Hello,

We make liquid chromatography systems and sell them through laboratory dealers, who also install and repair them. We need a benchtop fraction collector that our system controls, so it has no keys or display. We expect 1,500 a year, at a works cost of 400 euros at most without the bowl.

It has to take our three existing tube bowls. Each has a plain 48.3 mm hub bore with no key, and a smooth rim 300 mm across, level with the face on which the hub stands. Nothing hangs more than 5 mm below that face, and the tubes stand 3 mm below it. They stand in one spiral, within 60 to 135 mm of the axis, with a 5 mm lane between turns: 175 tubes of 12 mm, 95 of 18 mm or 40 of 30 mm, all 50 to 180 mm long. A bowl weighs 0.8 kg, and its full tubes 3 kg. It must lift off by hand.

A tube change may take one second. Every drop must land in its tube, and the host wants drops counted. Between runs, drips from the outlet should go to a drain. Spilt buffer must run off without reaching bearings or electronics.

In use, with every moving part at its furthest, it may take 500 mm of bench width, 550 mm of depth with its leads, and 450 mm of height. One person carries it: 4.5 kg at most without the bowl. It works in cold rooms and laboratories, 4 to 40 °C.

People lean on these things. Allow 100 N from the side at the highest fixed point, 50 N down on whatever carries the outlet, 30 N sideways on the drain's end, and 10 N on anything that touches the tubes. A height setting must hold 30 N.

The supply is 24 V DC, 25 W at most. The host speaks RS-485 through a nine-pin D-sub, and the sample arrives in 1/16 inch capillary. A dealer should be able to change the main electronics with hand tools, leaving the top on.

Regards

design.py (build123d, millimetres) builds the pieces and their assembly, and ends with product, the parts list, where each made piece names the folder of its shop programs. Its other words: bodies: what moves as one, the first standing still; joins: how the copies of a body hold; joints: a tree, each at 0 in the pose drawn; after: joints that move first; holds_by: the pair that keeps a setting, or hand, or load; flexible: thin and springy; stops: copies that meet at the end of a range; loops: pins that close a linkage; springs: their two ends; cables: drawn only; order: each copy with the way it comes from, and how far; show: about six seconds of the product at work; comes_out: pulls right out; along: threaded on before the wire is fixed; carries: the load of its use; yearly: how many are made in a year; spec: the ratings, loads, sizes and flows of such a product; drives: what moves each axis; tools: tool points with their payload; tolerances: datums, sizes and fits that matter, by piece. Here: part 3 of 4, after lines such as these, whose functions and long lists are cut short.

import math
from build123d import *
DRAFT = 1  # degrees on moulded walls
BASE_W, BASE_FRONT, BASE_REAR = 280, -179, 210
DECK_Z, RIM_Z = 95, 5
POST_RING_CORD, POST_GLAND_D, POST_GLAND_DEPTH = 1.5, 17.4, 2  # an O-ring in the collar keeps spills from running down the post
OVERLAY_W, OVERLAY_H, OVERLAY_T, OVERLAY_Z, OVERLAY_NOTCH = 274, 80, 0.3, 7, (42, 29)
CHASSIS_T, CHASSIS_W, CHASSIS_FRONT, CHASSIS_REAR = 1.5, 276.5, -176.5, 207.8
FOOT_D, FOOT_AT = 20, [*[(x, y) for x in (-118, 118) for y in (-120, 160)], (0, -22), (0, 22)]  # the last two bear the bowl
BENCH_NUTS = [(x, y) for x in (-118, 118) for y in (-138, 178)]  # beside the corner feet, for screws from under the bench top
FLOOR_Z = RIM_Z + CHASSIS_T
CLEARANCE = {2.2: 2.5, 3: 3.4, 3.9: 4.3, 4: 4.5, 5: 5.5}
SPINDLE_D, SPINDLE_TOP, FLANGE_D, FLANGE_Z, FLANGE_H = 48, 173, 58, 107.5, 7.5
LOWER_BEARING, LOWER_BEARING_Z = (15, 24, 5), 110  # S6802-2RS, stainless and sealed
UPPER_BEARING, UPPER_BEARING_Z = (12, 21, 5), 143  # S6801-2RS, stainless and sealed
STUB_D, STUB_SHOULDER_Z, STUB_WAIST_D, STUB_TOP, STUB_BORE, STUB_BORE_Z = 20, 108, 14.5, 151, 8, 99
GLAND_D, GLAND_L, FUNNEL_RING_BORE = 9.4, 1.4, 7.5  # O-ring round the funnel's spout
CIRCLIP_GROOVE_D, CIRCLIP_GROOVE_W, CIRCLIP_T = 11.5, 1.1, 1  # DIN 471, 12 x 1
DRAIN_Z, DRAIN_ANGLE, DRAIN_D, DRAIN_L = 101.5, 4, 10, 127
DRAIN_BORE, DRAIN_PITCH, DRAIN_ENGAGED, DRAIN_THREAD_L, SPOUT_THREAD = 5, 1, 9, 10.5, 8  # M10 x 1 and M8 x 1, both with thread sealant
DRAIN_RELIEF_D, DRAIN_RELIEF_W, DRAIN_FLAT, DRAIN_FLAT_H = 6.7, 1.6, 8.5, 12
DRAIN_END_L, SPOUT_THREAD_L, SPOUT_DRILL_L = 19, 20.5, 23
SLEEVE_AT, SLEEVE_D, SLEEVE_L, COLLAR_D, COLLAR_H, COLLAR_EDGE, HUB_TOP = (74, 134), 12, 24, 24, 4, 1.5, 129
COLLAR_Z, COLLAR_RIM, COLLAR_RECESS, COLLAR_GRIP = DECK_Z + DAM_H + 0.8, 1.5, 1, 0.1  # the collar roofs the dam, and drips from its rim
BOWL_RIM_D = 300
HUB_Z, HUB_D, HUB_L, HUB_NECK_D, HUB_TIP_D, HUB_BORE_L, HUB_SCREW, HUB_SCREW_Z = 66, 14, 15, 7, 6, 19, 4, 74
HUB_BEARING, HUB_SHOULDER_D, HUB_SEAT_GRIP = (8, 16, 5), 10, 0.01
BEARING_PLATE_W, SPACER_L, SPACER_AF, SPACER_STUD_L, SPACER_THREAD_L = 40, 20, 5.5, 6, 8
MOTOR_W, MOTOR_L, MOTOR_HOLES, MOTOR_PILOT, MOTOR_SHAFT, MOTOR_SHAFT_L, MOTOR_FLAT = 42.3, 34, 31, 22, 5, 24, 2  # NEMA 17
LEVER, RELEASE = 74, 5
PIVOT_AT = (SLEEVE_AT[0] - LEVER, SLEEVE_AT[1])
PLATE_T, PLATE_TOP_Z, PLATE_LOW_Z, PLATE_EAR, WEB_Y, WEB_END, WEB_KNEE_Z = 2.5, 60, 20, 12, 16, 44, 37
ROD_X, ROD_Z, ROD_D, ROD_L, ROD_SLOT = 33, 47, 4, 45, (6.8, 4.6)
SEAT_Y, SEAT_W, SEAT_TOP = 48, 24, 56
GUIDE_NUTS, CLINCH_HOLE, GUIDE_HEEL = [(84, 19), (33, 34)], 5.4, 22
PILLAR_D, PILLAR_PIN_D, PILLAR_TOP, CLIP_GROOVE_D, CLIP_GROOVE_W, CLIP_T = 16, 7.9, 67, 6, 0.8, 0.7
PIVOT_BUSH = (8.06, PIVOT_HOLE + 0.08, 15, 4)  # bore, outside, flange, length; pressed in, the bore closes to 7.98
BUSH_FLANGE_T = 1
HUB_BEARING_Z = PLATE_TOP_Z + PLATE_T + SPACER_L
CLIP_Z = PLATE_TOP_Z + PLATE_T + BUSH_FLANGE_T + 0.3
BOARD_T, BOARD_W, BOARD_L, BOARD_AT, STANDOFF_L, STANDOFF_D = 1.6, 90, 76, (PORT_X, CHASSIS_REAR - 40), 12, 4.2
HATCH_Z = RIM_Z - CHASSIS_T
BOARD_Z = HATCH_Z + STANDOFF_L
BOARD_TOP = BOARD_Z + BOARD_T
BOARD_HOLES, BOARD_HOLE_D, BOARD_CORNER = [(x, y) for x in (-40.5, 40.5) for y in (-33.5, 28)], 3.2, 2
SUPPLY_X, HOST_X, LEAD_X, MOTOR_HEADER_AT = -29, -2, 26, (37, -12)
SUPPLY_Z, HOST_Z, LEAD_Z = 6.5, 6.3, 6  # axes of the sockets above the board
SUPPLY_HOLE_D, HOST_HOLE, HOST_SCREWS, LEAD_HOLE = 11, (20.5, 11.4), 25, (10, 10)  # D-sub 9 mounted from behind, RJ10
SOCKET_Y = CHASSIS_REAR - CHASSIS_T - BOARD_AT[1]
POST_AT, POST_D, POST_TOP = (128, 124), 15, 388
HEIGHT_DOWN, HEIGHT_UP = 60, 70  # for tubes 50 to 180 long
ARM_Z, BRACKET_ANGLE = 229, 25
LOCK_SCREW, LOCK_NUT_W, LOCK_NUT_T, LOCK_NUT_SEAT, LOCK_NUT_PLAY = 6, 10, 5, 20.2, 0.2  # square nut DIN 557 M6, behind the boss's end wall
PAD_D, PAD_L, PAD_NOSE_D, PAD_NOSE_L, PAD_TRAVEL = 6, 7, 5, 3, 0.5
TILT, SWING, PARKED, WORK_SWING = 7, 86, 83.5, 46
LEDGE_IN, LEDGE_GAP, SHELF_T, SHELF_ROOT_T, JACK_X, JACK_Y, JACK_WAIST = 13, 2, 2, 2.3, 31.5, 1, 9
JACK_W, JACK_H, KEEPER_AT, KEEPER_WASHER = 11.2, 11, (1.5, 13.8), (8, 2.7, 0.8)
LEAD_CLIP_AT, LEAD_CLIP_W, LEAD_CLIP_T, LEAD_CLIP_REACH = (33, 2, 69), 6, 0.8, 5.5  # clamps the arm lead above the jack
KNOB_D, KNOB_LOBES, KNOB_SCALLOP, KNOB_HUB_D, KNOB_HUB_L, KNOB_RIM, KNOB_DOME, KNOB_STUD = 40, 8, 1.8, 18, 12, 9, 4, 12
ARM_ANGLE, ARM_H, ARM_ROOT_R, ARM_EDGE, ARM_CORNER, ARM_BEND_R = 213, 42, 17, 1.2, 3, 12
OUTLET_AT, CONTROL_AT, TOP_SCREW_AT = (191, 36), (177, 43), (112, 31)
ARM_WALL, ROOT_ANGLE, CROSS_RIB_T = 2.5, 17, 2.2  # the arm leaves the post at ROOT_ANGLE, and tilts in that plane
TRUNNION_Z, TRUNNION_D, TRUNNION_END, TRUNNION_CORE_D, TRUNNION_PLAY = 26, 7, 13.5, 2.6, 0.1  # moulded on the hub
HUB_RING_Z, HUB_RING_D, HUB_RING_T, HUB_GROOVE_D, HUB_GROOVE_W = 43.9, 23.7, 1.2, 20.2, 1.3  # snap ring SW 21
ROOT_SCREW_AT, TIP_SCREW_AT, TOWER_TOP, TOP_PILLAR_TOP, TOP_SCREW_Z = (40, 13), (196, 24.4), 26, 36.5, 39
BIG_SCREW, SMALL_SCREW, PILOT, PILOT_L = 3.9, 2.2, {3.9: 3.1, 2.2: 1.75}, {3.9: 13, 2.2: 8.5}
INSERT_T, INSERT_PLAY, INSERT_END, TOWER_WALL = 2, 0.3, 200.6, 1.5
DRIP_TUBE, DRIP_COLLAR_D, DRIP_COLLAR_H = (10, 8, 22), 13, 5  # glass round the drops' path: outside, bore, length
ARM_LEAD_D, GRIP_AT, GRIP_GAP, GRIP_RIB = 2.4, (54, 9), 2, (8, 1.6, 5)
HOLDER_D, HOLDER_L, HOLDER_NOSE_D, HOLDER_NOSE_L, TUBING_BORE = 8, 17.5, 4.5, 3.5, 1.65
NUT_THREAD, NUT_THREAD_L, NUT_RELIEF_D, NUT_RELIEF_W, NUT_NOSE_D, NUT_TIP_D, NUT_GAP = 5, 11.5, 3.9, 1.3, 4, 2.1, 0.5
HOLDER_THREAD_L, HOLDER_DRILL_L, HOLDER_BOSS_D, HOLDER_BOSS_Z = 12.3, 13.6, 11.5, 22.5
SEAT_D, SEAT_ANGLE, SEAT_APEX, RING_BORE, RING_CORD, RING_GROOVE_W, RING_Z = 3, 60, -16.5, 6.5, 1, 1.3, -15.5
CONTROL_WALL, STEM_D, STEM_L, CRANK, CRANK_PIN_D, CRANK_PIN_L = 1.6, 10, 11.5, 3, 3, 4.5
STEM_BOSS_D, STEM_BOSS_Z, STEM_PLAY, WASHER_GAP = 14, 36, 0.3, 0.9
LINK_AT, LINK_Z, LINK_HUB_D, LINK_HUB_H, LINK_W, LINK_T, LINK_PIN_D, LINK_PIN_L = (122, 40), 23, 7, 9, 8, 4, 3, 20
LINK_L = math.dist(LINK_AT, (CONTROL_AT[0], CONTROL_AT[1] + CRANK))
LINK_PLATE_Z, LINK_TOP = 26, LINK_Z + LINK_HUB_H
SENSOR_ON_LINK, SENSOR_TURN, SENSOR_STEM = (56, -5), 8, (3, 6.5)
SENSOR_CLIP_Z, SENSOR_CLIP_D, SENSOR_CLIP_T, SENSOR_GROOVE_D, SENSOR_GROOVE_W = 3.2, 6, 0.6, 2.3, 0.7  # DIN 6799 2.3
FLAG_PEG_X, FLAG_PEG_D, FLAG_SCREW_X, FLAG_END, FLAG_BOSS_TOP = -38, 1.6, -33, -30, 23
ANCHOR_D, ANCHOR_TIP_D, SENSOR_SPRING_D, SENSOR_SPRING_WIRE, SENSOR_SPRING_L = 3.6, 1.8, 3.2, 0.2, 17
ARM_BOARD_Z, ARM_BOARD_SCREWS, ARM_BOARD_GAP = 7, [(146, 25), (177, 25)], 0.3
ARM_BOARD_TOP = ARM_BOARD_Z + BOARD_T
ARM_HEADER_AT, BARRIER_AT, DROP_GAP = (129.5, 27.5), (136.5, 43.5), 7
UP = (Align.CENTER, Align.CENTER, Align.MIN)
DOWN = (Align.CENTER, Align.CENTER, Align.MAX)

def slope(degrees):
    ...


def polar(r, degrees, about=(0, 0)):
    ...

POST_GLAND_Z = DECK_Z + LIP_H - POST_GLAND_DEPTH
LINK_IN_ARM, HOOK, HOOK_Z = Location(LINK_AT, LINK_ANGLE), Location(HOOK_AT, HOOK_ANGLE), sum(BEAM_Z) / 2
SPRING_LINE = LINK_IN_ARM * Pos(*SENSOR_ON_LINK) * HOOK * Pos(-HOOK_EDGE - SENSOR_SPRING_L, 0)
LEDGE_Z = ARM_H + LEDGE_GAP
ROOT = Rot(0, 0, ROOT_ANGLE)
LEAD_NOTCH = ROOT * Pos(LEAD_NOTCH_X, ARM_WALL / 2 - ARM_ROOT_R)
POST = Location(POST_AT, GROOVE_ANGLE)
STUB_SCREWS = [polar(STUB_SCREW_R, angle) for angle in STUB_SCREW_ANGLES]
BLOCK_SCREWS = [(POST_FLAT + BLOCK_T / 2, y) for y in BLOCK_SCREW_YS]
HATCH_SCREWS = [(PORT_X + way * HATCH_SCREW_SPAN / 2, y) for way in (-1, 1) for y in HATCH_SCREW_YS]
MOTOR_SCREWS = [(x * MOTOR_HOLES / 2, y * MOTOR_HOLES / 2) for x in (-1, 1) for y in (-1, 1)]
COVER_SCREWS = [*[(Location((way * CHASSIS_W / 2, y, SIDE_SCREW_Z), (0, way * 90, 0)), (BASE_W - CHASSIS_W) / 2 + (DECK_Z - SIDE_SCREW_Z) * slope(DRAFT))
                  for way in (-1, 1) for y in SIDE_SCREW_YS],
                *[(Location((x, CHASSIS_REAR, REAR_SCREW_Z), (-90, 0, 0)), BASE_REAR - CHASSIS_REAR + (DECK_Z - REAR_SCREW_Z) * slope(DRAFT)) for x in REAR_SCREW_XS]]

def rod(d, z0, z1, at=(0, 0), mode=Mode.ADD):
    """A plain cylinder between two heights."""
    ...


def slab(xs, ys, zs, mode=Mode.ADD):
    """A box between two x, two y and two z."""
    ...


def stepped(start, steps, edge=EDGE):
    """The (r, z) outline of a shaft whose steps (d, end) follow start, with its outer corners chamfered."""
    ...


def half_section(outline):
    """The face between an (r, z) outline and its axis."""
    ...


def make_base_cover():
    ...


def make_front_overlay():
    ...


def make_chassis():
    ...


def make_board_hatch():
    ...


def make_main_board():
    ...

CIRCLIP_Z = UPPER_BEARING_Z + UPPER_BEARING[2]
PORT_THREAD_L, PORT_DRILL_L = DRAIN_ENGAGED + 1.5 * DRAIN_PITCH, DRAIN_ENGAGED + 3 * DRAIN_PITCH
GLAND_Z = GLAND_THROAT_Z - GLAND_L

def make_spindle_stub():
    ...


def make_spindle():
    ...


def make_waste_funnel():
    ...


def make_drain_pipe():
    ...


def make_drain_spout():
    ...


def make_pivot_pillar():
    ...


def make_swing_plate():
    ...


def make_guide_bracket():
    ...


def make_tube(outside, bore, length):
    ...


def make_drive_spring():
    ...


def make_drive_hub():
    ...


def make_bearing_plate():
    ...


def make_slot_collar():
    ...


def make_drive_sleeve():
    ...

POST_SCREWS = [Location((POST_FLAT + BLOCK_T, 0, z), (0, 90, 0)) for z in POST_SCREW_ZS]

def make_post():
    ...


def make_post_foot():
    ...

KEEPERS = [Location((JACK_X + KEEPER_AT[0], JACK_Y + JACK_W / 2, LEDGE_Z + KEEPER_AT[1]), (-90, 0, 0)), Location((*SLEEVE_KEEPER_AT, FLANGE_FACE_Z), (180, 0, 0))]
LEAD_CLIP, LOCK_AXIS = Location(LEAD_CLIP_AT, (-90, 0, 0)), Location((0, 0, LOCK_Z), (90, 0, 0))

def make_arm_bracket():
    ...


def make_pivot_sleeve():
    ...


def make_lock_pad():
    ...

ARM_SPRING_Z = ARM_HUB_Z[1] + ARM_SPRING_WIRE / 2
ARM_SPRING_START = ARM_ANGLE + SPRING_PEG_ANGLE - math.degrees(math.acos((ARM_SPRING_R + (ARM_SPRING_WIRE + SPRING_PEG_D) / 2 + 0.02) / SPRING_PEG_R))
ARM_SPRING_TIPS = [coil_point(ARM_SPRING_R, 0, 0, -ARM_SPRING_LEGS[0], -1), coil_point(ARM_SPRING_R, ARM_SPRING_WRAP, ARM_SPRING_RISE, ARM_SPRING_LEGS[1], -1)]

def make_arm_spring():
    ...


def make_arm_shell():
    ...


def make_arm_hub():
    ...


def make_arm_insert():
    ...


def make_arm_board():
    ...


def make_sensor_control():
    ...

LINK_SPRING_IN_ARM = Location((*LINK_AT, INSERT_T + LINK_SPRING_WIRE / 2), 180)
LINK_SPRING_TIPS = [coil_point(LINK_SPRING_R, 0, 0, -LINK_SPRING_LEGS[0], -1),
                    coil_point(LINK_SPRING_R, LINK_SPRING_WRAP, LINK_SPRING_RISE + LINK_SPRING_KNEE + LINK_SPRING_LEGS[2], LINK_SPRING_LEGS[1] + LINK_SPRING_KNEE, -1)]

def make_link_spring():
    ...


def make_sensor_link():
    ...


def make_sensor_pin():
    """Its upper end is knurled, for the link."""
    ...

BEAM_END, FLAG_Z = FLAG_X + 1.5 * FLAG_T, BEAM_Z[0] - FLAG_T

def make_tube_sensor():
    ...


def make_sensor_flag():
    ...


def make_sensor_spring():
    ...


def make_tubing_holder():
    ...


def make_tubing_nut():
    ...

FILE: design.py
# Bought parts, to their catalogue sizes

def make_screw(d, length, head_d, head_h, key=0, point=0):
    """A button head with a hexagon socket, or without a key a pan head with a cross recess."""
    with BuildPart() as screw:
        Cylinder(head_d / 2, head_h, align=UP)
        fillet(screw.edges().sort_by(Axis.Z)[-1], head_h * (0.85 if key else 0.55))
        rod(d, point - length, 0)
        if point:
            with Locations((0, 0, -length)):
                Cone(d / 10, d / 2, point, align=UP)
        with BuildSketch(Plane.XY.offset(head_h)):
            if key:
                RegularPolygon(key / 2, 6, major_radius=False)
            else:
                Rectangle(head_d / 2, d / 5)
                Rectangle(d / 5, head_d / 2)
        extrude(amount=-head_h * 0.6, mode=Mode.SUBTRACT)
    return screw.part


def make_set_screw(d, length, key):
    with BuildPart() as screw:
        rod(d, -length, 0)
        chamfer(screw.edges().sort_by(Axis.Z)[0], 0.45)
        with BuildSketch():
            RegularPolygon(key / 2, 6, major_radius=False)
        extrude(amount=-2, mode=Mode.SUBTRACT)
    return screw.part


def make_turned(start, steps, bore=0):
    with BuildPart() as part:
        revolve(half_section(stepped(start, steps, 0)), Axis.Z)
        if bore:
            rod(bore, start, steps[-1][1], mode=Mode.SUBTRACT)
    return part.part


def make_bush(bore, outside, flange, length):
    return make_turned(0, [(flange, BUSH_FLANGE_T), (outside, length)], bore)


def make_lock_nut():
    with BuildPart() as nut:
        with BuildSketch():
            RegularPolygon(3.5, 6, major_radius=False)
        extrude(amount=3.2)
        rod(6.4, 3.2, 5)
        rod(4, 0, 5, mode=Mode.SUBTRACT)
    return nut.part


def make_square_nut():
    with BuildPart() as nut:
        Box(LOCK_NUT_W, LOCK_NUT_W, LOCK_NUT_T, align=DOWN)
        rod(LOCK_SCREW, -LOCK_NUT_T, 0, mode=Mode.SUBTRACT)
    return nut.part


LEAD_IN_CLIP = (-LEAD_CLIP_REACH, 0, ARM_LEAD_D / 2 + LEAD_CLIP_T)


def make_lead_clip():
    """A P-clip as its screw closes it on the lead, which runs along y."""
    with BuildPart() as clip:
        slab((-LEAD_CLIP_REACH, LEAD_CLIP_W / 2), (-LEAD_CLIP_W / 2, LEAD_CLIP_W / 2), (0, 2 * LEAD_CLIP_T))
        with Locations(Location(LEAD_IN_CLIP, (90, 0, 0))):
            Cylinder(ARM_LEAD_D / 2 + LEAD_CLIP_T, LEAD_CLIP_W)
            Cylinder(ARM_LEAD_D / 2, LEAD_CLIP_W, mode=Mode.SUBTRACT)
        rod(CLEARANCE[SMALL_SCREW], 0, 2 * LEAD_CLIP_T, mode=Mode.SUBTRACT)
    return clip.part


def make_spacer():
    with BuildPart() as spacer:
        with BuildSketch():
            RegularPolygon(SPACER_AF / 2, 6, major_radius=False)
        extrude(amount=SPACER_L)
        rod(3, -SPACER_STUD_L, 0)
        rod(3, SPACER_L - SPACER_THREAD_L, SPACER_L, mode=Mode.SUBTRACT)
    return spacer.part


def make_pin(d, length):
    with BuildPart() as pin:
        revolve(half_section(stepped(0, [(d, length)], 0.4)), Axis.Z)
    return pin.part


def make_foot():
    with BuildPart() as foot:
        Cone(FOOT_D * 0.42, FOOT_D / 2, RIM_Z, align=DOWN)
    return foot.part


def make_clip(groove, outside, t, gap):
    with BuildPart() as clip:
        rod(outside, 0, t)
        rod(groove, 0, t, mode=Mode.SUBTRACT)
        slab((0, outside), (-gap / 2, gap / 2), (0, t), Mode.SUBTRACT)
    return clip.part


def make_curved_washer(outside, bore, t, height):
    """A spring washer that is bowed across its diameter; its two ends lie on z = 0."""
    with BuildPart() as washer:
        with BuildSketch(Plane.XZ):
            with BuildLine():
                for z in 0, t:
                    ThreePointArc((-outside / 2, z), (0, height - t + z), (outside / 2, z))
                for x in -outside / 2, outside / 2:
                    Line((x, 0), (x, t))
            make_face()
        extrude(amount=outside, both=True)
        rod(outside - 0.02, -1, height + 1, mode=Mode.INTERSECT)
        rod(bore, -1, height + 1, mode=Mode.SUBTRACT)
    return washer.part


def make_o_ring(bore, cord):
    with BuildPart() as ring:
        Torus((bore + cord) / 2, cord / 2)
    return ring.part


def make_bearing_ring(bearing, outer):
    bore, outside, width = bearing
    parting = bore + (outside - bore) / 3
    return make_tube(outside, parting + 0.1, width) if outer else make_tube(parting - 0.1, bore, width)


def make_motor():
    with BuildPart() as motor:
        with BuildSketch() as frame:
            Rectangle(MOTOR_W, MOTOR_W)
            chamfer(frame.vertices(), 4)
        extrude(amount=-MOTOR_L)
        rod(MOTOR_PILOT, 0, 2)
        slab((-8, 8), (-MOTOR_W / 2 - 6, -MOTOR_W / 2), (-MOTOR_L, 9 - MOTOR_L))
        with GridLocations(MOTOR_HOLES, MOTOR_HOLES, 2, 2):
            Cylinder(1.5, 5, align=DOWN, mode=Mode.SUBTRACT)
        rod(MOTOR_SHAFT + 0.1, 2 - MOTOR_L, 2, mode=Mode.SUBTRACT)
    return motor.part


def make_motor_shaft():
    with BuildPart() as shaft:
        rod(MOTOR_SHAFT - 0.01, 2.05 - MOTOR_L, MOTOR_SHAFT_L)
        slab((MOTOR_FLAT, MOTOR_SHAFT), (-MOTOR_SHAFT, MOTOR_SHAFT), (MOTOR_SHAFT_L - 15, MOTOR_SHAFT_L), Mode.SUBTRACT)
    return shaft.part


def make_lock_knob():
    r, top = KNOB_D / 2, KNOB_HUB_L + KNOB_RIM
    with BuildPart() as knob:
        with BuildSketch(Plane.XZ):
            with BuildLine():
                Polyline((0, top + KNOB_DOME), (0, 0), (KNOB_HUB_D / 2, 0), (KNOB_HUB_D / 2 + 1, KNOB_HUB_L - 3), (r - 1.5, KNOB_HUB_L), (r, KNOB_HUB_L + 2), (r, top - 2), (r - 1.5, top))
                TangentArc((0, top + KNOB_DOME), (r - 1.5, top), tangent=(1, 0))
            make_face()
        revolve(axis=Axis.Z)
        with PolarLocations(r - KNOB_SCALLOP + 5, KNOB_LOBES, start_angle=10):
            Cylinder(5, top + KNOB_DOME, align=UP, mode=Mode.SUBTRACT)
        rod(LOCK_SCREW, -KNOB_STUD, 0)
    return knob.part


def make_block(size, pocket=None):
    """A connector body that stands on z = 0, with the pocket for its plug in its top."""
    with BuildPart() as block:
        Box(*size, align=UP)
        if pocket:
            with Locations((0, 0, size[2])):
                Box(*pocket, align=DOWN, mode=Mode.SUBTRACT)
    return block.part


# Sockets of the main board: the body's front lies on y = 0 and the mouth looks along y, the board's face is z = 0
RJ10_PLUG = (7.7, 6.7, 9)
LATCH_W, LATCH_T, LATCH_GAP, BARB_H, BARB_FROM, BARB_TO = 3.2, 0.7, 0.9, 0.5, 1.2, 2.7
LATCH_L, LATCH_RISE, BOOT_D = 9, 2.5, 5.5


def make_supply_socket():
    with BuildPart() as socket:
        slab((-4.5, 4.5), (-14.4, 0), (0, 11))
        with Locations(Location((0, 0, SUPPLY_Z), (90, 0, 0))):
            rod(6.4, 0, 9, mode=Mode.SUBTRACT)
            rod(2, 1, 9)
    return socket.part


def make_host_socket():
    with BuildPart() as socket:
        slab((-15.4, 15.4), (-12.7, 0), (0, 12.5))
        with BuildSketch(Plane.XZ) as shell:
            with Locations((0, HOST_Z)):
                Trapezoid(16.9, 8, 80, rotation=180)
            fillet(shell.vertices(), 2)
        extrude(amount=-6.2)
        with Locations(Location((0, 6.2, HOST_Z), (90, 0, 0))):
            for y, count in (1.42, 5), (-1.42, 4):
                with Locations((0, y)), GridLocations(2.77, 0, count, 1):
                    Cylinder(0.55, 5, align=UP, mode=Mode.SUBTRACT)
        with Locations(Location((0, 0, HOST_Z), (90, 0, 0))), GridLocations(HOST_SCREWS, 0, 2, 1):
            Cylinder(1.5, 6, align=UP, mode=Mode.SUBTRACT)
    return socket.part


def make_jack_post():
    with BuildPart() as post:
        with BuildSketch():
            RegularPolygon(2.4, 6, major_radius=False, rotation=30)
        extrude(amount=4.8)
        rod(3, -6, 0)
        rod(2.8, 1, 4.8, mode=Mode.SUBTRACT)
    return post.part


def make_lead_socket():
    with BuildPart() as socket:
        slab((-5.6, 5.6), (-18, 0), (0, 12))
        slab((-RJ10_PLUG[0] / 2, RJ10_PLUG[0] / 2), (-RJ10_PLUG[2], 0), (LEAD_Z - RJ10_PLUG[1] / 2, LEAD_Z + RJ10_PLUG[1] / 2), Mode.SUBTRACT)
        slab((-LATCH_W / 2, LATCH_W / 2), (-BARB_TO, -BARB_FROM), (LEAD_Z - RJ10_PLUG[1] / 2 - BARB_H - 0.1, LEAD_Z), Mode.SUBTRACT)
    return socket.part


def make_bracket_jack():
    """A wired RJ10 jack: its waist slides into the bracket's shelf, its mouth looks down, and its catch to the open rear."""
    with BuildPart() as jack:
        Box(JACK_W, JACK_W, 3, align=DOWN)
        slab((-JACK_WAIST / 2, JACK_WAIST / 2), (-JACK_WAIST / 2, JACK_WAIST / 2), (0, SHELF_T + 0.3))
        slab((-JACK_W / 2, JACK_W / 2), (-JACK_W / 2, JACK_W / 2), (SHELF_T + 0.3, JACK_H))
        slab((-RJ10_PLUG[0] / 2, RJ10_PLUG[0] / 2), (-RJ10_PLUG[1] / 2, RJ10_PLUG[1] / 2), (-3, RJ10_PLUG[2] - 3), Mode.SUBTRACT)
        slab((-LATCH_W / 2, LATCH_W / 2), (0, RJ10_PLUG[1] / 2 + BARB_H + 0.1), (BARB_FROM - 3, BARB_TO - 3), Mode.SUBTRACT)
    return jack.part


def make_lead_plug():
    """An RJ10 plug with its latch and boot; the socket's mouth lies at z = 0."""
    face, root = RJ10_PLUG[1] / 2, 1.5 - RJ10_PLUG[2]
    with BuildPart() as plug:
        Box(*RJ10_PLUG, align=DOWN)
        Box(*RJ10_PLUG[:2], 4, align=UP)
        slab((-LATCH_W / 2 - 0.4, LATCH_W / 2 + 0.4), (face - LATCH_T - LATCH_GAP, face), (root, 4), Mode.SUBTRACT)
        with BuildSketch(Plane.YZ):
            Polygon((face - LATCH_T, root), (face, root), (face, -BARB_TO), (face + BARB_H, -BARB_FROM - 0.05), (face, -BARB_FROM - 0.05), (face, 0),
                    (face + LATCH_RISE, LATCH_L), (face + LATCH_RISE - LATCH_T, LATCH_L), (face - LATCH_T, 0), align=None)
        extrude(amount=LATCH_W / 2 - 0.05, both=True)
        rod(BOOT_D, 4, BOOT_END)
    return plug.part

def make_light_barrier():
    with BuildPart() as barrier:
        Box(13, 6, 10.5, align=UP)
        slab((-2.5, 2.5), (-3, 3), (3, 10.5), Mode.SUBTRACT)
    return barrier.part


LEAD_D, BOOT_END = 10, 16
XH_HEADER, XH_PLUG = (12.4, 5.8, 7), (10.8, 4.2, 5.5)
PH_HEADER, PH_PLUG = (4.8, 9.9, 7.6), (3.4, 8.4, 5)

# Places
PIVOT = Pos(*PIVOT_AT)
DRIVE = Pos(*SLEEVE_AT)
DRAIN = Rot(0, 0, DRAIN_ANGLE) * Location((DRAIN_FLAT, 0, DRAIN_Z), (0, 90, 0))
BOARD = Pos(*BOARD_AT, BOARD_TOP)
BRACKET = Pos(*POST_AT, ARM_Z) * Rot(0, 0, BRACKET_ANGLE)
LOCK = BRACKET * LOCK_AXIS
JACK = BRACKET * Pos(JACK_X, JACK_Y, LEDGE_Z)
ARM = Pos(*POST_AT, ARM_Z) * Rot(0, 0, ARM_ANGLE)
LINK = ARM * LINK_IN_ARM
SENSOR = LINK * Pos(*SENSOR_ON_LINK)
CONTROL = ARM * Pos(*CONTROL_AT)
ARM_HEADER = ARM * Pos(ARM_HEADER_AT[0] + PH_HEADER[2], ARM_HEADER_AT[1], ARM_BOARD_TOP + PH_HEADER[0] / 2) * Rot(0, -90, 0)
MOTOR_HEADER = BOARD * Pos(*MOTOR_HEADER_AT) * Rot(0, 0, 90)
ARM_SPRING = Pos(*POST_AT, ARM_Z + ARM_SPRING_Z) * Rot(0, 0, ARM_SPRING_START)
LINK_SPRING = ARM * LINK_SPRING_IN_ARM
SENSOR_SPRING = ARM * SPRING_LINE * Location((0, 0, HOOK_Z), (0, 90, 0))
REAR_PLUG = BOARD * Location((LEAD_X, SOCKET_Y, LEAD_Z), (-90, 0, 0))
FLIP, TO_FRONT, TO_REAR = Rot(180, 0, 0), Rot(90, 0, 0), Rot(-90, 0, 0)
WASHER_T = 1.2

if __name__ == "__main__":
    m3_screw, m4_screw, m5_screw = make_screw(3, 6, 5.7, 1.65, key=2), make_screw(4, 8, 7.6, 2.2, key=2.5), make_screw(5, 12, 9.5, 2.75, key=3)
    big_screw, small_screw = make_screw(BIG_SCREW, 13, 7.4, 3.24, point=3.1), make_screw(SMALL_SCREW, 8, 4.2, 1.83, point=1.75)
    plate_screw, post_screw = make_screw(3, 10, 5.7, 1.65, key=2), make_screw(5, 20, 9.5, 2.75, key=3)
    foot, spacer, keeper_washer = make_foot(), make_spacer(), make_tube(*KEEPER_WASHER)
    standoff, clinch_nut, jack_post = make_tube(STANDOFF_D, 3, STANDOFF_L), make_turned(-0.9, [(CLINCH_HOLE, 0), (7.9, 2)], 4), make_jack_post()
    pivot_bush, lead_plug, side_looker = make_bush(*PIVOT_BUSH), make_lead_plug(), make_block((1.6, 4.5, 5.7))
    assembly = Compound(children=[
        Pos(0, 0, 0) * make_chassis(),  # Chassis-1
        Pos(0, 0, 0) * make_base_cover(),  # Base cover-1
        Location((0, BASE_FRONT - (DECK_Z - OVERLAY_Z) * slope(DRAFT), OVERLAY_Z), (90 - DRAFT, 0, 0)) * make_front_overlay(),  # Front overlay-1
        *[Pos(*at, RIM_Z) * foot for at in FOOT_AT],  # Foot
        *[place * Pos(0, 0, -CHASSIS_T) * FLIP * clinch_nut for place, _ in COVER_SCREWS],  # Cover nut
        *[place * Pos(0, 0, skirt + 0.03) * m4_screw for place, skirt in COVER_SCREWS],  # Cover screw
        Pos(0, 0, 0) * make_board_hatch(),  # Board hatch-1
        *[Pos(*at, FLOOR_Z) * clinch_nut for at in HATCH_SCREWS],  # Hatch nut
        *[Pos(*at, FLOOR_Z) * clinch_nut for at in BENCH_NUTS],  # Bench nut
        *[Pos(*at, HATCH_Z) * FLIP * m4_screw for at in HATCH_SCREWS],  # Hatch screw
        PIVOT * Pos(0, 0, RIM_Z - WASHER_T) * make_tube(15, 5.3, WASHER_T),  # Column washer-1
        PIVOT * Pos(0, 0, RIM_Z - WASHER_T) * FLIP * m5_screw,  # Column screw, thread lock-1
        *[POST * Pos(*at, RIM_Z) * FLIP * m5_screw for at in BLOCK_SCREWS],  # Post foot screw, thread lock
        *[Rot(0, 0, DRAIN_ANGLE) * Pos(*at, RIM_Z) * FLIP * m4_screw for at in STUB_SCREWS],  # Stub screw, thread lock
        Rot(0, 0, DRAIN_ANGLE) * make_spindle_stub(),  # Spindle stub-1
        Pos(0, 0, 0) * make_spindle(),  # Spindle-1
        Pos(0, 0, LOWER_BEARING_Z) * make_bearing_ring(LOWER_BEARING, False),  # Lower bearing inner ring-1
        Pos(0, 0, LOWER_BEARING_Z) * make_bearing_ring(LOWER_BEARING, True),  # Lower bearing outer ring-1
        Pos(0, 0, UPPER_BEARING_Z) * make_bearing_ring(UPPER_BEARING, False),  # Upper bearing inner ring-1
        Pos(0, 0, UPPER_BEARING_Z) * make_bearing_ring(UPPER_BEARING, True),  # Upper bearing outer ring-1
        Pos(0, 0, CIRCLIP_Z + CIRCLIP_GROOVE_W - CIRCLIP_T) * make_clip(CIRCLIP_GROOVE_D, 15, CIRCLIP_T, 1.5),  # Spindle circlip-1
        Pos(0, 0, STUB_TOP) * make_waste_funnel(),  # Waste funnel-1
        Pos(0, 0, GLAND_Z + GLAND_L / 2) * make_o_ring(FUNNEL_RING_BORE, RING_CORD),  # Funnel O-ring-1
        DRAIN * make_drain_pipe(),  # Drain pipe-1
        DRAIN * Pos(0, 0, DRAIN_L) * make_drain_spout(),  # Drain spout-1
        PIVOT * make_pivot_pillar(),  # Pivot pillar-1
        PIVOT * make_swing_plate(),  # Swing plate-1
        PIVOT * Pos(0, 0, PLATE_LOW_Z - BUSH_FLANGE_T) * pivot_bush,  # Pivot bush-1
        PIVOT * Pos(0, 0, PLATE_TOP_Z + PLATE_T + BUSH_FLANGE_T) * FLIP * pivot_bush,  # Pivot bush-2
        PIVOT * Pos(0, 0, CLIP_Z + 0.05) * Rot(0, 0, 90) * make_clip(CLIP_GROOVE_D, 12, CLIP_T, 5.2),  # Pivot clip-1
        DRIVE * Pos(0, 0, PLATE_TOP_Z) * make_motor(),  # Stepper motor-1
        DRIVE * Pos(0, 0, PLATE_TOP_Z) * make_motor_shaft(),  # Stepper rotor-1
        *[DRIVE * Pos(*at, PLATE_TOP_Z + PLATE_T) * spacer for at in MOTOR_SCREWS],  # Motor spacer, thread lock
        DRIVE * Pos(0, 0, HUB_BEARING_Z) * make_bearing_plate(),  # Bearing plate-1
        DRIVE * Pos(0, 0, HUB_BEARING_Z) * make_bearing_ring(HUB_BEARING, False),  # Hub bearing inner ring-1
        DRIVE * Pos(0, 0, HUB_BEARING_Z) * make_bearing_ring(HUB_BEARING, True),  # Hub bearing outer ring-1
        *[DRIVE * Pos(*at, HUB_BEARING_Z + HUB_BEARING[2]) * plate_screw for at in MOTOR_SCREWS],  # Bearing plate screw, thread lock
        DRIVE * make_drive_hub(),  # Drive hub-1
        DRIVE * Location((MOTOR_FLAT + 5, 0, HUB_SCREW_Z), (0, 90, 0)) * make_set_screw(HUB_SCREW, 5, 2),  # Hub set screw, thread lock-1
        DRIVE * Pos(0, 0, COLLAR_Z) * make_slot_collar(),  # Slot collar-1
        DRIVE * Pos(0, 0, COLLAR_Z + COLLAR_H) * make_drive_sleeve(),  # Drive sleeve-1
        PIVOT * make_guide_bracket(),  # Guide bracket-1
        *[PIVOT * Pos(*at, FLOOR_Z + PLATE_T) * clinch_nut for at in GUIDE_NUTS],  # Guide nut
        *[PIVOT * Pos(*at, RIM_Z) * FLIP * m4_screw for at in GUIDE_NUTS],  # Guide screw, thread lock
        PIVOT * Pos(ROD_X, SEAT_Y + PLATE_T, ROD_Z) * TO_FRONT * make_turned(0, [(ROD_D, ROD_L)]),  # Spring rod-1
        PIVOT * Pos(ROD_X, SEAT_Y, ROD_Z) * TO_FRONT * make_drive_spring(),  # Drive spring-1
        PIVOT * Pos(ROD_X, WEB_Y, ROD_Z) * TO_FRONT * make_lock_nut(),  # Stop nut-1
        *[Pos(*BOARD_AT, HATCH_Z) * Pos(*at) * standoff for at in BOARD_HOLES],  # Board standoff
        Pos(*BOARD_AT, BOARD_Z) * make_main_board(),  # Main board-1
        *[BOARD * Pos(*at) * m3_screw for at in BOARD_HOLES],  # Board screw
        BOARD * Pos(SUPPLY_X, SOCKET_Y) * make_supply_socket(),  # Supply socket-1
        BOARD * Pos(HOST_X, SOCKET_Y) * make_host_socket(),  # Host socket-1
        *[BOARD * Pos(HOST_X + way * HOST_SCREWS / 2, SOCKET_Y + CHASSIS_T, HOST_Z) * TO_REAR * jack_post for way in (-1, 1)],  # Jack post
        BOARD * Pos(LEAD_X, SOCKET_Y) * make_lead_socket(),  # Lead socket-1
        MOTOR_HEADER * make_block(XH_HEADER, XH_PLUG),  # Motor header-1
        MOTOR_HEADER * Pos(0, 0, XH_HEADER[2] - XH_PLUG[2]) * make_block((*XH_PLUG[:2], XH_PLUG[2] + 3)),  # Motor plug-1
        REAR_PLUG * lead_plug,  # Coiled lead plug-1
        JACK * Location((0, 0, -3), (0, 180, 0)) * lead_plug,  # Coiled lead plug-2
        POST * make_post(),  # Post-1
        POST * make_post_foot(),  # Post foot-1
        POST * Pos(0, 0, POST_GLAND_Z + POST_RING_CORD / 2) * make_o_ring(POST_D, POST_RING_CORD),  # Post O-ring-1
        *[POST * place * post_screw for place in POST_SCREWS],  # Post screw, thread lock
        BRACKET * make_arm_bracket(),  # Arm bracket-1
        BRACKET * make_pivot_sleeve(),  # Pivot sleeve-1
        JACK * make_bracket_jack(),  # Bracket jack-1
        *[BRACKET * place * keeper_washer for place in KEEPERS],  # Keeper washer
        *[BRACKET * place * Pos(0, 0, KEEPER_WASHER[2]) * small_screw for place in KEEPERS],  # Keeper screw
        BRACKET * LEAD_CLIP * make_lead_clip(),  # Lead clip-1
        BRACKET * LEAD_CLIP * Pos(0, 0, 2 * LEAD_CLIP_T) * small_screw,  # Lead clip screw-1
        LOCK * Pos(0, 0, POST_D / 2) * make_lock_pad(),  # Lock pad-1
        LOCK * Pos(0, 0, LOCK_NUT_SEAT) * make_square_nut(),  # Lock nut-1
        LOCK * Pos(0, 0, POST_D / 2 + PAD_L + KNOB_STUD) * make_lock_knob(),  # Lock knob-1
        ARM_SPRING * make_arm_spring(),  # Arm spring-1
        ARM * make_arm_shell(),  # Arm shell-1
        ARM * ROOT * make_arm_hub(),  # Arm hub-1
        ARM * ROOT * Pos(0, 0, HUB_RING_Z) * make_clip(HUB_GROOVE_D, HUB_RING_D, HUB_RING_T, 1.5),  # Hub circlip-1
        ARM * make_arm_insert(),  # Arm insert-1
        ARM * Pos(*OUTLET_AT) * make_tube(*DRIP_TUBE),  # Drip tube-1
        ARM * Pos(*TOP_SCREW_AT, TOP_SCREW_Z) * big_screw,  # Insert screw-1
        ARM * Pos(*ROOT_SCREW_AT, TOWER_TOP - INSERT_T) * FLIP * big_screw,  # Insert screw-2
        ARM * Pos(*TIP_SCREW_AT, TOWER_TOP - INSERT_T) * FLIP * small_screw,  # Small insert screw-1
        ARM * Pos(0, 0, ARM_BOARD_Z) * make_arm_board(),  # Arm board-1
        *[ARM * Pos(*at, ARM_BOARD_TOP) * small_screw for at in ARM_BOARD_SCREWS],  # Arm board screw
        ARM * Pos(*BARRIER_AT, ARM_BOARD_TOP) * make_light_barrier(),  # Light barrier-1
        ARM * Pos(OUTLET_AT[0] - DROP_GAP, OUTLET_AT[1], ARM_BOARD_TOP) * side_looker,  # Drop emitter-1
        ARM * Pos(OUTLET_AT[0] + DROP_GAP, OUTLET_AT[1], ARM_BOARD_TOP) * side_looker,  # Drop detector-1
        ARM_HEADER * make_block(PH_HEADER, PH_PLUG),  # Arm header-1
        ARM_HEADER * Pos(0, 0, PH_HEADER[2] - PH_PLUG[2]) * make_block((*PH_PLUG[:2], PH_PLUG[2] + 2)),  # Arm plug-1
        CONTROL * Pos(0, 0, ARM_H) * make_sensor_control(),  # Sensor control-1
        CONTROL * Pos(0, 0, STEM_BOSS_Z - WASHER_GAP) * make_curved_washer(STEM_BOSS_D, STEM_D + 0.3, 0.2, WASHER_GAP + 0.2),  # Friction washer-1
        CONTROL * Pos(0, 0, STEM_BOSS_Z - WASHER_GAP - 0.3) * make_tube(18.4, STEM_D - 0.08, 0.3),  # Control locking washer-1
        LINK * make_sensor_link(),  # Sensor link-1
        LINK * Pos(0, 0, LINK_Z + (LINK_HUB_H - LINK_PIN_L) / 2) * make_pin(LINK_PIN_D, LINK_PIN_L),  # Link pin-1
        LINK_SPRING * make_link_spring(),  # Link spring-1
        SENSOR * make_tube_sensor(),  # Tube sensor-1
        SENSOR * make_sensor_flag(),  # Sensor flag-1
        SENSOR * Pos(FLAG_SCREW_X, 0, FLAG_Z) * FLIP * small_screw,  # Flag screw-1
        SENSOR * make_sensor_pin(),  # Sensor pin-1
        SENSOR * Pos(0, 0, SENSOR_CLIP_Z) * make_clip(SENSOR_GROOVE_D, SENSOR_CLIP_D, SENSOR_CLIP_T, 1.94),  # Sensor locking washer-1
        SENSOR_SPRING * make_sensor_spring(),  # Sensor spring-1
        ARM * Pos(*OUTLET_AT, ARM_H) * make_tubing_holder(),  # Tubing holder-1
        ARM * Pos(*OUTLET_AT, ARM_H + RING_Z) * make_o_ring(RING_BORE, RING_CORD),  # Holder O-ring-1
        ARM * Pos(*OUTLET_AT, ARM_H) * make_tubing_nut(),  # Tubing nut-1
    ])


def at(place, *point):
    """A point of a placed piece, in the product's frame."""
    return list((place * Pos(*point)).position)


def way(place, *direction):
    return list(Vector(at(place, *direction)) - place.position)


def made(name, material, finish, **more):
    return {name: {"folder": name.lower().replace(" ", "_"), "material": material, "finish": finish, **more}}


def thread(male, d, pitch, start, end):
    return {"male": male, "d": d, "pitch": pitch, "from": list(start), "to": list(end)}


def copies(name, count):
    return [f"{name}-{k + 1}" for k in range(count)]


def put(names, direction=(0, 0, 1), travel=20):
    return {"put": [names] if isinstance(names, str) else names, "from": list(direction), "travel": travel}


X, Y, Z = [1, 0, 0], [0, 1, 0], [0, 0, 1]
LEFT, FRONT, BELOW = [-1, 0, 0], [0, -1, 0], [0, 0, -1]
BLACK, STEEL = "#1c1d1f plastic", "stainless steel"
MOTOR = "NEMA 17 hybrid stepper motor 42 x 34 mm, 1.8 deg, 0.26 N m, 0.4 A"
BOWL_RATIO = BOWL_RIM_D / SLEEVE_D
COVER_NUTS, SKIRT_SCREWS = copies("Cover nut", len(COVER_SCREWS)), copies("Cover screw", len(COVER_SCREWS))
SKIRT_SIDES = [(slice(0, 3), LEFT, X), (slice(3, 6), X, LEFT), (slice(6, 8), Y, FRONT)]  # which of them, outward, inward
TUBE_STEP = 15  # degrees of the bowl from tube to tube, on the outermost track


def tube_change(count, swing):
    """The sleeve turns the bowl clockwise by one tube, which turns the sensor outward, rolls off its tip under the outlet, and is filled."""
    return [{"move": {"drive": (count - 0.3) * TUBE_STEP * BOWL_RATIO, "spindle": (0.3 - count) * TUBE_STEP, "sensor": SENSOR_TURN}, "seconds": 0.3, "steady": True},
            {"move": {"drive": count * TUBE_STEP * BOWL_RATIO, "spindle": -count * TUBE_STEP, "sensor": 0, "swing": swing}, "seconds": 0.2},
            {"move": {"swing": swing}, "seconds": 0.2}]


product = {
    "name": "Chromatography fraction collector",
    "yearly": 1500,
    "pieces": {
        **made("Chassis", "galvanised steel DX51D", "zinc steel"),
        **made("Board hatch", "galvanised steel DX51D", "zinc steel"),
        **made("Base cover", "ABS", "#7a705f paint"),
        **made("Front overlay", "PET", "#55534e plastic"),
        **made("Spindle stub", "stainless steel 316", STEEL, threads=[thread(False, DRAIN_D, DRAIN_PITCH, (DRAIN_FLAT, 0, DRAIN_Z), (DRAIN_FLAT - PORT_THREAD_L, 0, DRAIN_Z))]),
        **made("Spindle", "acetal (POM)", "#141414 plastic"),
        **made("Waste funnel", "PP", "#f3eba8 plastic"),
        **made("Drain pipe", "stainless steel 316", "#141414 paint", threads=[thread(True, DRAIN_D, DRAIN_PITCH, (0, 0, DRAIN_THREAD_L - DRAIN_ENGAGED), (0, 0, -DRAIN_ENGAGED)),
                                                                           thread(True, SPOUT_THREAD, DRAIN_PITCH, (0, 0, DRAIN_L + DRAIN_RELIEF_W), (0, 0, DRAIN_L + DRAIN_END_L))]),
        **made("Drain spout", "acetal (POM)", "#141414 plastic", threads=[thread(False, SPOUT_THREAD, DRAIN_PITCH, (0, 0, 0), (0, 0, SPOUT_THREAD_L))]),
        **made("Pivot pillar", "stainless steel 303", STEEL),
        **made("Swing plate", "galvanised steel DX51D", "zinc steel"),
        **made("Guide bracket", "galvanised steel DX51D", "zinc steel"),
        **made("Drive spring", "stainless steel 304", STEEL),
        **made("Drive hub", "aluminium 6061-T6", "black anodised aluminium"),
        **made("Bearing plate", "aluminium 6061-T6", "aluminium"),
        **made("Slot collar", "acetal (POM)", BLACK),
        **made("Drive sleeve", "rubber EPDM", "black rubber"),
        **made("Main board", "FR4", "green plastic"),
        **made("Post", "aluminium 6061-T6", "aluminium"),
        **made("Post foot", "aluminium 6061-T6", "aluminium"),
        **made("Arm bracket", "PA6-GF30", "#141414 plastic"),
        **made("Pivot sleeve", "stainless steel 304", STEEL),
        **made("Lock pad", "brass C360", "brass"),
        **made("Arm spring", "stainless spring steel 301", STEEL, flexible=True),
        **made("Arm hub", "acetal (POM)", BLACK),
        **made("Arm shell", "PBT-GF30", "#2a2c2e plastic"),
        **made("Arm insert", "PBT-GF30", "#2a2c2e plastic"),
        **made("Arm board", "FR4", "green plastic"),
        **made("Sensor control", "ABS", "#e9382c plastic"),
        **made("Sensor link", "PBT-GF30", "#2a2c2e plastic"),
        **made("Sensor pin", "stainless steel 303", STEEL),
        **made("Link spring", "stainless spring steel 301", STEEL, flexible=True),
        **made("Tube sensor", "acetal (POM)", "#f7f4e8 plastic"),
        **made("Sensor flag", "stainless steel 304", STEEL),
        **made("Sensor spring", "stainless steel 304", STEEL),
        **made("Tubing holder", "PP", BLACK, threads=[thread(False, NUT_THREAD, 0.8, (0, 0, 0), (0, 0, -HOLDER_THREAD_L))]),
        **made("Tubing nut", "PP", "#cfcdc6 plastic", threads=[thread(True, NUT_THREAD, 0.8, (0, 0, NUT_GAP - NUT_RELIEF_W), (0, 0, NUT_GAP - NUT_THREAD_L))]),
        "Foot": {"bought": "FOOT 20x5"},
        "Cover nut": {"bought": "CLINCH M4"},
        "Cover screw": {"bought": "ISO7380 M4x8"},
        "Hatch nut": {"bought": "CLINCH M4"},
        "Bench nut": {"bought": "CLINCH M4"},
        "Hatch screw": {"bought": "ISO7380 M4x8"},
        "Column washer": {"bought": "wide washer DIN 9021 M5", "material": "steel", "finish": "zinc steel", "grams": 1.5},
        "Column screw, thread lock": {"bought": "ISO7380 M5x12"},
        "Post foot screw, thread lock": {"bought": "ISO7380 M5x12"},
        "Post screw, thread lock": {"bought": "ISO7380 M5x20"},
        "Stub screw, thread lock": {"bought": "ISO7380 M4x8"},
        # All three bearings are stainless, with a rubber seal on each side (2RS)
        **{f"{bearing} bearing {ring} ring": {"bought": f"BEARING {size}", "material": "stainless steel 420"}
           for bearing, size in (("Lower", 6802), ("Upper", 6801), ("Hub", 688)) for ring in ("inner", "outer")},
        "Funnel O-ring": {"bought": "ORING 7.5x1", "material": "rubber EPDM"},
        "Post O-ring": {"bought": "ORING 15x1.5", "material": "rubber EPDM"},
        "Spindle circlip": {"bought": "circlip DIN 471 12 x 1", "material": STEEL, "finish": STEEL, "grams": 0.5, "flexible": True},
        "Pivot bush": {"bought": "flanged plain bush 8 x 10 x 4", "material": "acetal (POM)", "finish": "dark grey plastic", "grams": 0.3},
        "Pivot clip": {"bought": "DIN6799 6"},
        "Stepper motor": {"bought": MOTOR, "material": "steel", "finish": "blackened steel", "grams": 220,
                          "threads": [thread(False, 3, 0.5, (*p, 0), (*p, -5)) for p in MOTOR_SCREWS]},
        "Stepper rotor": {"bought": MOTOR, "material": "steel", "finish": "steel", "grams": 9},
        "Motor spacer, thread lock": {"bought": "hexagon spacer M3 x 20, male and female", "material": "brass", "finish": "nickel", "grams": 4,
                                      "threads": [thread(True, 3, 0.5, (0, 0, 0), (0, 0, -SPACER_STUD_L)), thread(False, 3, 0.5, (0, 0, SPACER_L), (0, 0, SPACER_L - SPACER_THREAD_L))]},
        "Bearing plate screw, thread lock": {"bought": "ISO7380 M3x10"},
        "Hub set screw, thread lock": {"bought": "ISO4026 M4x5"},
        "Guide nut": {"bought": "CLINCH M4"},
        "Guide screw, thread lock": {"bought": "ISO7380 M4x8"},
        "Spring rod": {"bought": "STUD M4x45"},
        "Stop nut": {"bought": "ISO10511 M4"},
        "Board standoff": {"bought": "STANDOFF M3x12"},
        "Board screw": {"bought": "ISO7380 M3x6"},
        "Supply socket": {"bought": "DC socket 5.5 x 2.1 PJ-102AH, 24 V 5 A", "material": "PBT", "finish": BLACK, "grams": 2},
        "Host socket": {"bought": "D-sub 9 socket, right angle", "material": "PBT", "finish": "zinc steel", "grams": 8,
                        "threads": [thread(False, 3, 0.5, (x, 0, HOST_Z), (x, -6, HOST_Z)) for x in (-HOST_SCREWS / 2, HOST_SCREWS / 2)]},
        "Jack post": {"bought": "D-sub jack post M3 x 6", "material": "brass", "finish": "nickel", "grams": 1, "threads": [thread(True, 3, 0.5, (0, 0, 0), (0, 0, -6))]},
        "Lead socket": {"bought": "RJ10 socket 5301-440, right angle", "material": "PBT", "finish": "dark grey plastic", "grams": 2},
        "Motor header": {"bought": "JST XH 4-pin connector, 3 A", "material": "PA6", "finish": "white plastic", "grams": 0.5},
        "Motor plug": {"bought": "JST XH 4-pin connector, 3 A", "material": "PA6", "finish": "white plastic", "grams": 0.5},
        "Coiled lead plug": {"bought": "RJ10 plug with boot, on a coiled lead", "material": "PC", "finish": BLACK, "grams": 6},
        "Bracket jack": {"bought": "RJ10 wired jack 616", "material": "ABS", "finish": BLACK, "grams": 3},
        "Lock nut": {"bought": "square nut DIN 557 M6", "material": "steel", "finish": "zinc steel", "grams": 2.9,
                     "threads": [thread(False, LOCK_SCREW, 1, (0, 0, 0), (0, 0, -LOCK_NUT_T))]},
        "Lock knob": {"bought": "star knob 40 mm with stud M6 x 12", "material": "PA6", "finish": "#1e1c1a plastic", "grams": 20,
                      "threads": [thread(True, LOCK_SCREW, 1, (0, 0, 0), (0, 0, -KNOB_STUD))]},
        "Hub circlip": {"bought": "circlip without lugs (snap ring) SW 21 x 1.2", "material": STEEL, "finish": STEEL, "grams": 1.1, "flexible": True},
        "Drip tube": {"bought": "borosilicate glass tube 10 x 1, 22 long", "material": "glass", "finish": "clear", "grams": 1.4},
        "Insert screw": {"bought": "TAPPING 3.9x13", "finish": STEEL},
        "Small insert screw": {"bought": "TAPPING 2.2x8", "finish": STEEL},
        "Arm board screw": {"bought": "TAPPING 2.2x8"},
        "Light barrier": {"bought": "slotted optical switch ITR9608-F", "material": "PC", "finish": BLACK, "grams": 0.8},
        "Drop emitter": {"bought": "side-looking infrared emitter IRL81A, 20 mA", "material": "epoxy", "finish": "clear", "grams": 0.1},
        "Drop detector": {"bought": "side-looking phototransistor LPT80A", "material": "epoxy", "finish": "clear", "grams": 0.1},
        "Arm header": {"bought": "JST PH 4-pin connector, 2 A", "material": "PA6", "finish": "white plastic", "grams": 0.3},
        "Arm plug": {"bought": "JST PH 4-pin connector, 2 A", "material": "PA6", "finish": "white plastic", "grams": 0.3},
        "Friction washer": {"bought": "curved spring washer 10.3 x 14 x 0.2, 1.6 free, 6 N at 0.9", "material": "stainless spring steel 301", "finish": STEEL, "grams": 0.1, "flexible": True},
        "Control locking washer": {"bought": "push-on locking washer for 10 mm shafts", "material": "spring steel", "finish": "steel", "grams": 0.4, "flexible": True},
        "Sensor locking washer": {"bought": "DIN6799 2.3", "material": STEEL, "finish": STEEL},
        "Flag screw": {"bought": "TAPPING 2.2x8"},
        "Link pin": {"bought": "centre-grooved pin ISO 8742 3 x 20", "material": "stainless steel 303", "finish": STEEL, "grams": 1.1},
        "Keeper screw": {"bought": "TAPPING 2.2x8"},
        "Keeper washer": {"bought": "wide washer DIN 9021 M2.5", "material": "steel", "finish": "zinc steel", "grams": 0.3},
        "Lead clip": {"bought": "nylon P-clip for 2.4 mm cable, 6 wide", "material": "PA6", "finish": BLACK, "grams": 0.2},
        "Lead clip screw": {"bought": "TAPPING 2.2x8"},
        "Holder O-ring": {"bought": "ORING 6.5x1", "material": "rubber EPDM"},
    },
    "bodies": {
        "base": ["Chassis-1"],
        "spindle": ["Spindle-1", "Lower bearing outer ring-1", "Upper bearing outer ring-1"],
        "swing plate": ["Swing plate-1", *copies("Pivot bush", 2), "Stepper motor-1", *copies("Motor spacer, thread lock", 4), "Bearing plate-1", "Hub bearing outer ring-1",
                        *copies("Bearing plate screw, thread lock", 4)],
        "sleeve": ["Stepper rotor-1", "Drive hub-1", "Hub set screw, thread lock-1", "Hub bearing inner ring-1", "Slot collar-1", "Drive sleeve-1"],
        "bracket": ["Arm bracket-1", "Pivot sleeve-1", "Bracket jack-1", *copies("Keeper washer", 2), *copies("Keeper screw", 2), "Lead clip-1", "Lead clip screw-1",
                    "Coiled lead plug-2", "Lock nut-1", "Lock pad-1", "Arm spring-1"],
        "lock knob": ["Lock knob-1"],
        "arm hub": ["Arm hub-1", "Hub circlip-1"],
        "arm": ["Arm shell-1", "Arm insert-1", "Drip tube-1", *copies("Insert screw", 2), "Small insert screw-1", "Arm board-1", *copies("Arm board screw", 2),
                "Light barrier-1", "Drop emitter-1", "Drop detector-1", "Arm header-1", "Arm plug-1", "Link spring-1", "Sensor spring-1", "Tubing holder-1", "Holder O-ring-1", "Tubing nut-1"],
        "control": ["Sensor control-1", "Friction washer-1", "Control locking washer-1"],
        "link": ["Sensor link-1", "Link pin-1", "Sensor pin-1", "Sensor locking washer-1"],
        "sensor": ["Tube sensor-1", "Sensor flag-1", "Flag screw-1"],
    },
    "joins": [
        ["Front overlay-1", "Base cover-1", "glue"],
        *[[foot, "Chassis-1", "glue"] for foot in copies("Foot", len(FOOT_AT))],
        # Standoffs, nuts and rod are self-clinching: the sheet flows into their undercuts, in holes of the shank's size
        *[[standoff, "Board hatch-1", "press"] for standoff in copies("Board standoff", 4)],
        *[[nut, "Chassis-1", "press"] for nut in (*COVER_NUTS, *copies("Hatch nut", 4), *copies("Bench nut", 4))],
        *[[part, "Guide bracket-1", "press"] for part in (*copies("Guide nut", 2), "Spring rod-1")],
        *[[bush, "Swing plate-1", "press"] for bush in copies("Pivot bush", 2)],
        ["Hub bearing outer ring-1", "Bearing plate-1", "press"],
        ["Pivot sleeve-1", "Arm bracket-1", "press"],
        ["Drip tube-1", "Arm insert-1", "glue"],
        *[[part, "Main board-1", "solder"] for part in ("Supply socket-1", "Host socket-1", "Lead socket-1", "Motor header-1")],
        *[[part, "Arm board-1", "solder"] for part in ("Light barrier-1", "Drop emitter-1", "Drop detector-1", "Arm header-1")],
        ["Lower bearing outer ring-1", "Spindle-1", "press"],
        ["Upper bearing outer ring-1", "Spindle-1", "press"],
        ["Waste funnel-1", "Spindle stub-1", "rests"],
        ["Slot collar-1", "Drive hub-1", "press"],
        ["Drive sleeve-1", "Drive hub-1", "press"],  # stretched on
        ["Coiled lead plug-1", "Lead socket-1", "snap"],
        ["Coiled lead plug-2", "Bracket jack-1", "snap"],
        ["Link pin-1", "Sensor link-1", "press"],
        ["Control locking washer-1", "Sensor control-1", "press"],
        ["Sensor pin-1", "Sensor link-1", "press"],
        ["Tubing holder-1", "Arm shell-1", "rests"],  # it stands on its shoulder, and its O-ring grips the bore until a hand pulls it out
    ],
    "joints": [
        {"name": "spindle", "type": "hinge", "on": "base", "moves": "spindle", "at": [0, 0, UPPER_BEARING_Z], "axis": Z},
        {"name": "release", "type": "hinge", "on": "base", "moves": "swing plate", "at": [*PIVOT_AT, PLATE_TOP_Z], "axis": Z, "range": [0, RELEASE]},
        {"name": "drive", "type": "hinge", "on": "swing plate", "moves": "sleeve", "at": [*SLEEVE_AT, PLATE_TOP_Z], "axis": Z},
        # The height is set with the blade beside a tube of the outer track. More than 39 down the blade hangs below the spindle's top
        # and keeps the outlet from the funnel, which only catches drips: the host's valve sends a run's waste away upstream
        {"name": "height", "type": "slide", "on": "base", "moves": "bracket", "at": [*POST_AT, ARM_Z], "axis": Z, "range": [-HEIGHT_DOWN, HEIGHT_UP], "comes_out": True,
         "after": {"lock": 180, "swing": WORK_SWING - 5}, "holds_by": ["Lock pad-1", "Post-1"]},
        {"name": "lock", "type": "screw", "on": "bracket", "moves": "lock knob", "at": at(LOCK, 0, 0, LOCK_NUT_SEAT), "axis": way(LOCK, *Z), "pitch": 1, "range": [0, 360 * (LOCK_NUT_SEAT - POST_D / 2 - PAD_L + 0.5)], "comes_out": True},
        # Up to WORK_SWING the arm swings level; beyond, it tilts to pass the parking tooth
        {"name": "swing", "type": "hinge", "on": "bracket", "moves": "arm hub", "at": [*POST_AT, ARM_Z + TRUNNION_Z], "axis": Z, "range": [0, SWING], "after": {"tilt": TILT}},
        {"name": "tilt", "type": "hinge", "on": "arm hub", "moves": "arm", "at": [*POST_AT, ARM_Z + TRUNNION_Z], "axis": way(ARM * ROOT, *FRONT), "range": [0, TILT]},
        {"name": "control", "type": "hinge", "on": "arm", "moves": "control", "at": at(CONTROL, 0, 0, ARM_H), "axis": Z, "range": [0, 180], "holds_by": ["Friction washer-1", "Arm shell-1"]},
        {"name": "link", "type": "hinge", "on": "arm", "moves": "link", "at": at(LINK, 0, 0, LINK_Z), "axis": Z},
        {"name": "sensor", "type": "hinge", "on": "link", "moves": "sensor", "at": at(SENSOR, 0, 0, LINK_Z), "axis": Z, "range": [0, SENSOR_TURN]},
    ],
    "loops": [{"between": ["link", "control"], "type": "slot", "at": at(LINK, LINK_L, 0, LINK_PLATE_Z + LINK_T / 2), "axis": Z, "along": way(LINK, *X)}],

    "stops": [
        {"joint": "release", "at": 0, "between": ["Swing plate-1", "Stop nut-1"]},
        {"joint": "release", "at": RELEASE, "between": ["Swing plate-1", "Guide bracket-1"]},
        {"joint": "height", "at": -HEIGHT_DOWN, "between": ["Arm bracket-1", "Post-1"]},
        *[{"joint": "swing", "at": end, "between": ["Arm shell-1", "Arm bracket-1"]} for end in (0, SWING)],
        *[{"joint": "tilt", "at": end, "between": ["Arm shell-1", "Arm hub-1"]} for end in (0, TILT)],
        *[{"joint": "control", "at": end, "between": ["Sensor control-1", "Arm shell-1"]} for end in (0, 180)],
        *[{"joint": "sensor", "at": end, "between": ["Tube sensor-1", "Sensor link-1"]} for end in (0, SENSOR_TURN)],
    ],
    "springs": [
        {"copy": "Drive spring-1", "from": ["base", at(PIVOT, ROD_X, SEAT_Y, ROD_Z)], "to": ["swing plate", at(PIVOT, ROD_X, WEB_Y + PLATE_T, ROD_Z)]},
        {"copy": "Arm spring-1", "from": ["bracket", at(ARM_SPRING, *ARM_SPRING_TIPS[1])], "to": ["arm", at(ARM_SPRING, *ARM_SPRING_TIPS[0])]},
        {"copy": "Link spring-1", "from": ["arm", at(LINK_SPRING, *LINK_SPRING_TIPS[0])], "to": ["link", at(LINK_SPRING, *LINK_SPRING_TIPS[1])]},
        {"copy": "Sensor spring-1", "from": ["arm", at(SENSOR_SPRING, 0, 0, 0)], "to": ["sensor", at(SENSOR_SPRING, 0, 0, SENSOR_SPRING_L)]},
    ],
    "drives": [{"joint": "drive", "by": ["Stepper motor-1", "Stepper rotor-1"], "rated": 0.08, "peak": 0.18, "speed": 1500}],
    "tools": [{"on": "Spindle-1", "at": [0, 0, FLANGE_Z + FLANGE_H], "payload_kg": 3.8}, {"on": "Tubing holder-1", "at": at(ARM, *OUTLET_AT, ARM_H - HOLDER_L - HOLDER_NOSE_L), "payload_kg": 0.01}],
    "carries": [{"on": ["Spindle-1"], "newtons": 38}],
    # Supply: 24 V, 1 A from the supply socket through fuse and diode to the stepper driver; 5 V, 40 mA from the regulator to logic and sensors.
    # Stepper motor: chopper driver A4954, 0.4 A a phase during a tube change and pulsed down to half between changes, by the motor lead.
    # Tube sensor and drop sensor: 5 V, ground and one input each, by the coiled lead, the bracket jack and the arm lead.
    # A comparator on the arm board sets the drop input while the light is under three quarters of its own mean.
    # Host: RS-485 on the D-sub socket, timed by a 16 MHz oscillator. There is no brake, encoder, fan or stop button.
    "cables": [
        {"d": 3, "finish": "grey plastic", "through": [
            ["swing plate", at(DRIVE, 0, -MOTOR_W / 2 - 6, PLATE_TOP_Z - MOTOR_L + 5), FRONT], ["base", [45, 88, 32], LEFT], ["base", [-5, 100, 42], [-0.7, 0.7, 0.1]],
            ["base", [-21, 138, 45], Y], ["base", at(MOTOR_HEADER, 0, 0, XH_HEADER[2] + 3), BELOW]]},
        {"d": LEAD_D, "finish": "black rubber", "through": [
            ["bracket", at(JACK, 0, 0, -3 - BOOT_END), BELOW], ["bracket", [153, 152, 205], [-0.15, 0.45, -0.88]], ["base", [95, 226, 100], [-0.5, 0.4, -0.77]],
            ["base", [20, 272, 24], [-0.95, 0.2, -0.15]], ["base", at(REAR_PLUG, 0, 0, BOOT_END), FRONT]]},
        {"d": ARM_LEAD_D, "finish": "black rubber", "through": [
            ["bracket", at(JACK, -3.5, 0, JACK_H), Z], *[["bracket", at(BRACKET * LEAD_CLIP * Pos(*LEAD_IN_CLIP), 0, end * LEAD_CLIP_W / 2, 0), Z] for end in (1, -1)],
            ["bracket", at(JACK, -3.5, 12, 37), way(BRACKET, *Y)], ["bracket", at(JACK, -3.5, 21, 27), BELOW], ["bracket", at(JACK, -3.5, 23, 0), BELOW],
            ["bracket", at(JACK, -18, 36, -40), way(BRACKET, -0.8, 0.3, -0.5)], ["arm", at(ARM * LEAD_NOTCH, -10, -16, 4.2), way(ARM * ROOT, 0.8, 0.6, 0)],
            ["arm", at(ARM * LEAD_NOTCH, 0, 0, 4.2), way(ARM * ROOT, 0.4, 0.92, 0)], ["arm", at(ARM * LEAD_NOTCH, 10, 7, 4.2), way(ARM * ROOT, 1, 0.1, 0)],
            *[["arm", at(ARM, *polar(run, ROOT_ANGLE, GRIP_AT), 4.2), way(ARM * ROOT, *X)] for run in (-5, 5)],
            ["arm", at(ARM, 108, 23.5, 8), way(ARM, 1, 0.15, 0.05)], ["arm", at(ARM_HEADER, 0, 0, PH_HEADER[2] + 2), way(ARM, *X)]]},
    ],
    "order": [
        {"put": ["Chassis-1"]},
        *[put(COVER_NUTS[which], inward) for which, _, inward in SKIRT_SIDES],
        put(copies("Hatch nut", 4)),
        put(copies("Bench nut", 4)),
        {"group": "post", "steps": [{"put": ["Post-1"]}, put("Post foot-1", way(POST, *X)), put(copies("Post screw, thread lock", 2), way(POST, *X), 25)]},
        put("@post"),
        put(copies("Post foot screw, thread lock", 2), BELOW),
        put(["Spindle stub-1", "Pivot pillar-1"]),
        put(copies("Stub screw, thread lock", 3), BELOW),
        put("Column washer-1", BELOW),
        put("Column screw, thread lock-1", BELOW),
        {"group": "drive", "steps": [
            {"put": ["Swing plate-1"]}, put("Pivot bush-1", BELOW), put("Pivot bush-2"), put(["Stepper motor-1", "Stepper rotor-1"], BELOW, 40),
            put(copies("Motor spacer, thread lock", 4)), put("Drive hub-1", Z, 25), put("Hub set screw, thread lock-1", X),
            {"group": "hub bearing", "steps": [{"put": ["Bearing plate-1"]}, put(["Hub bearing inner ring-1", "Hub bearing outer ring-1"])]},
            put("@hub bearing", Z, 50), put(copies("Bearing plate screw, thread lock", 4))]},
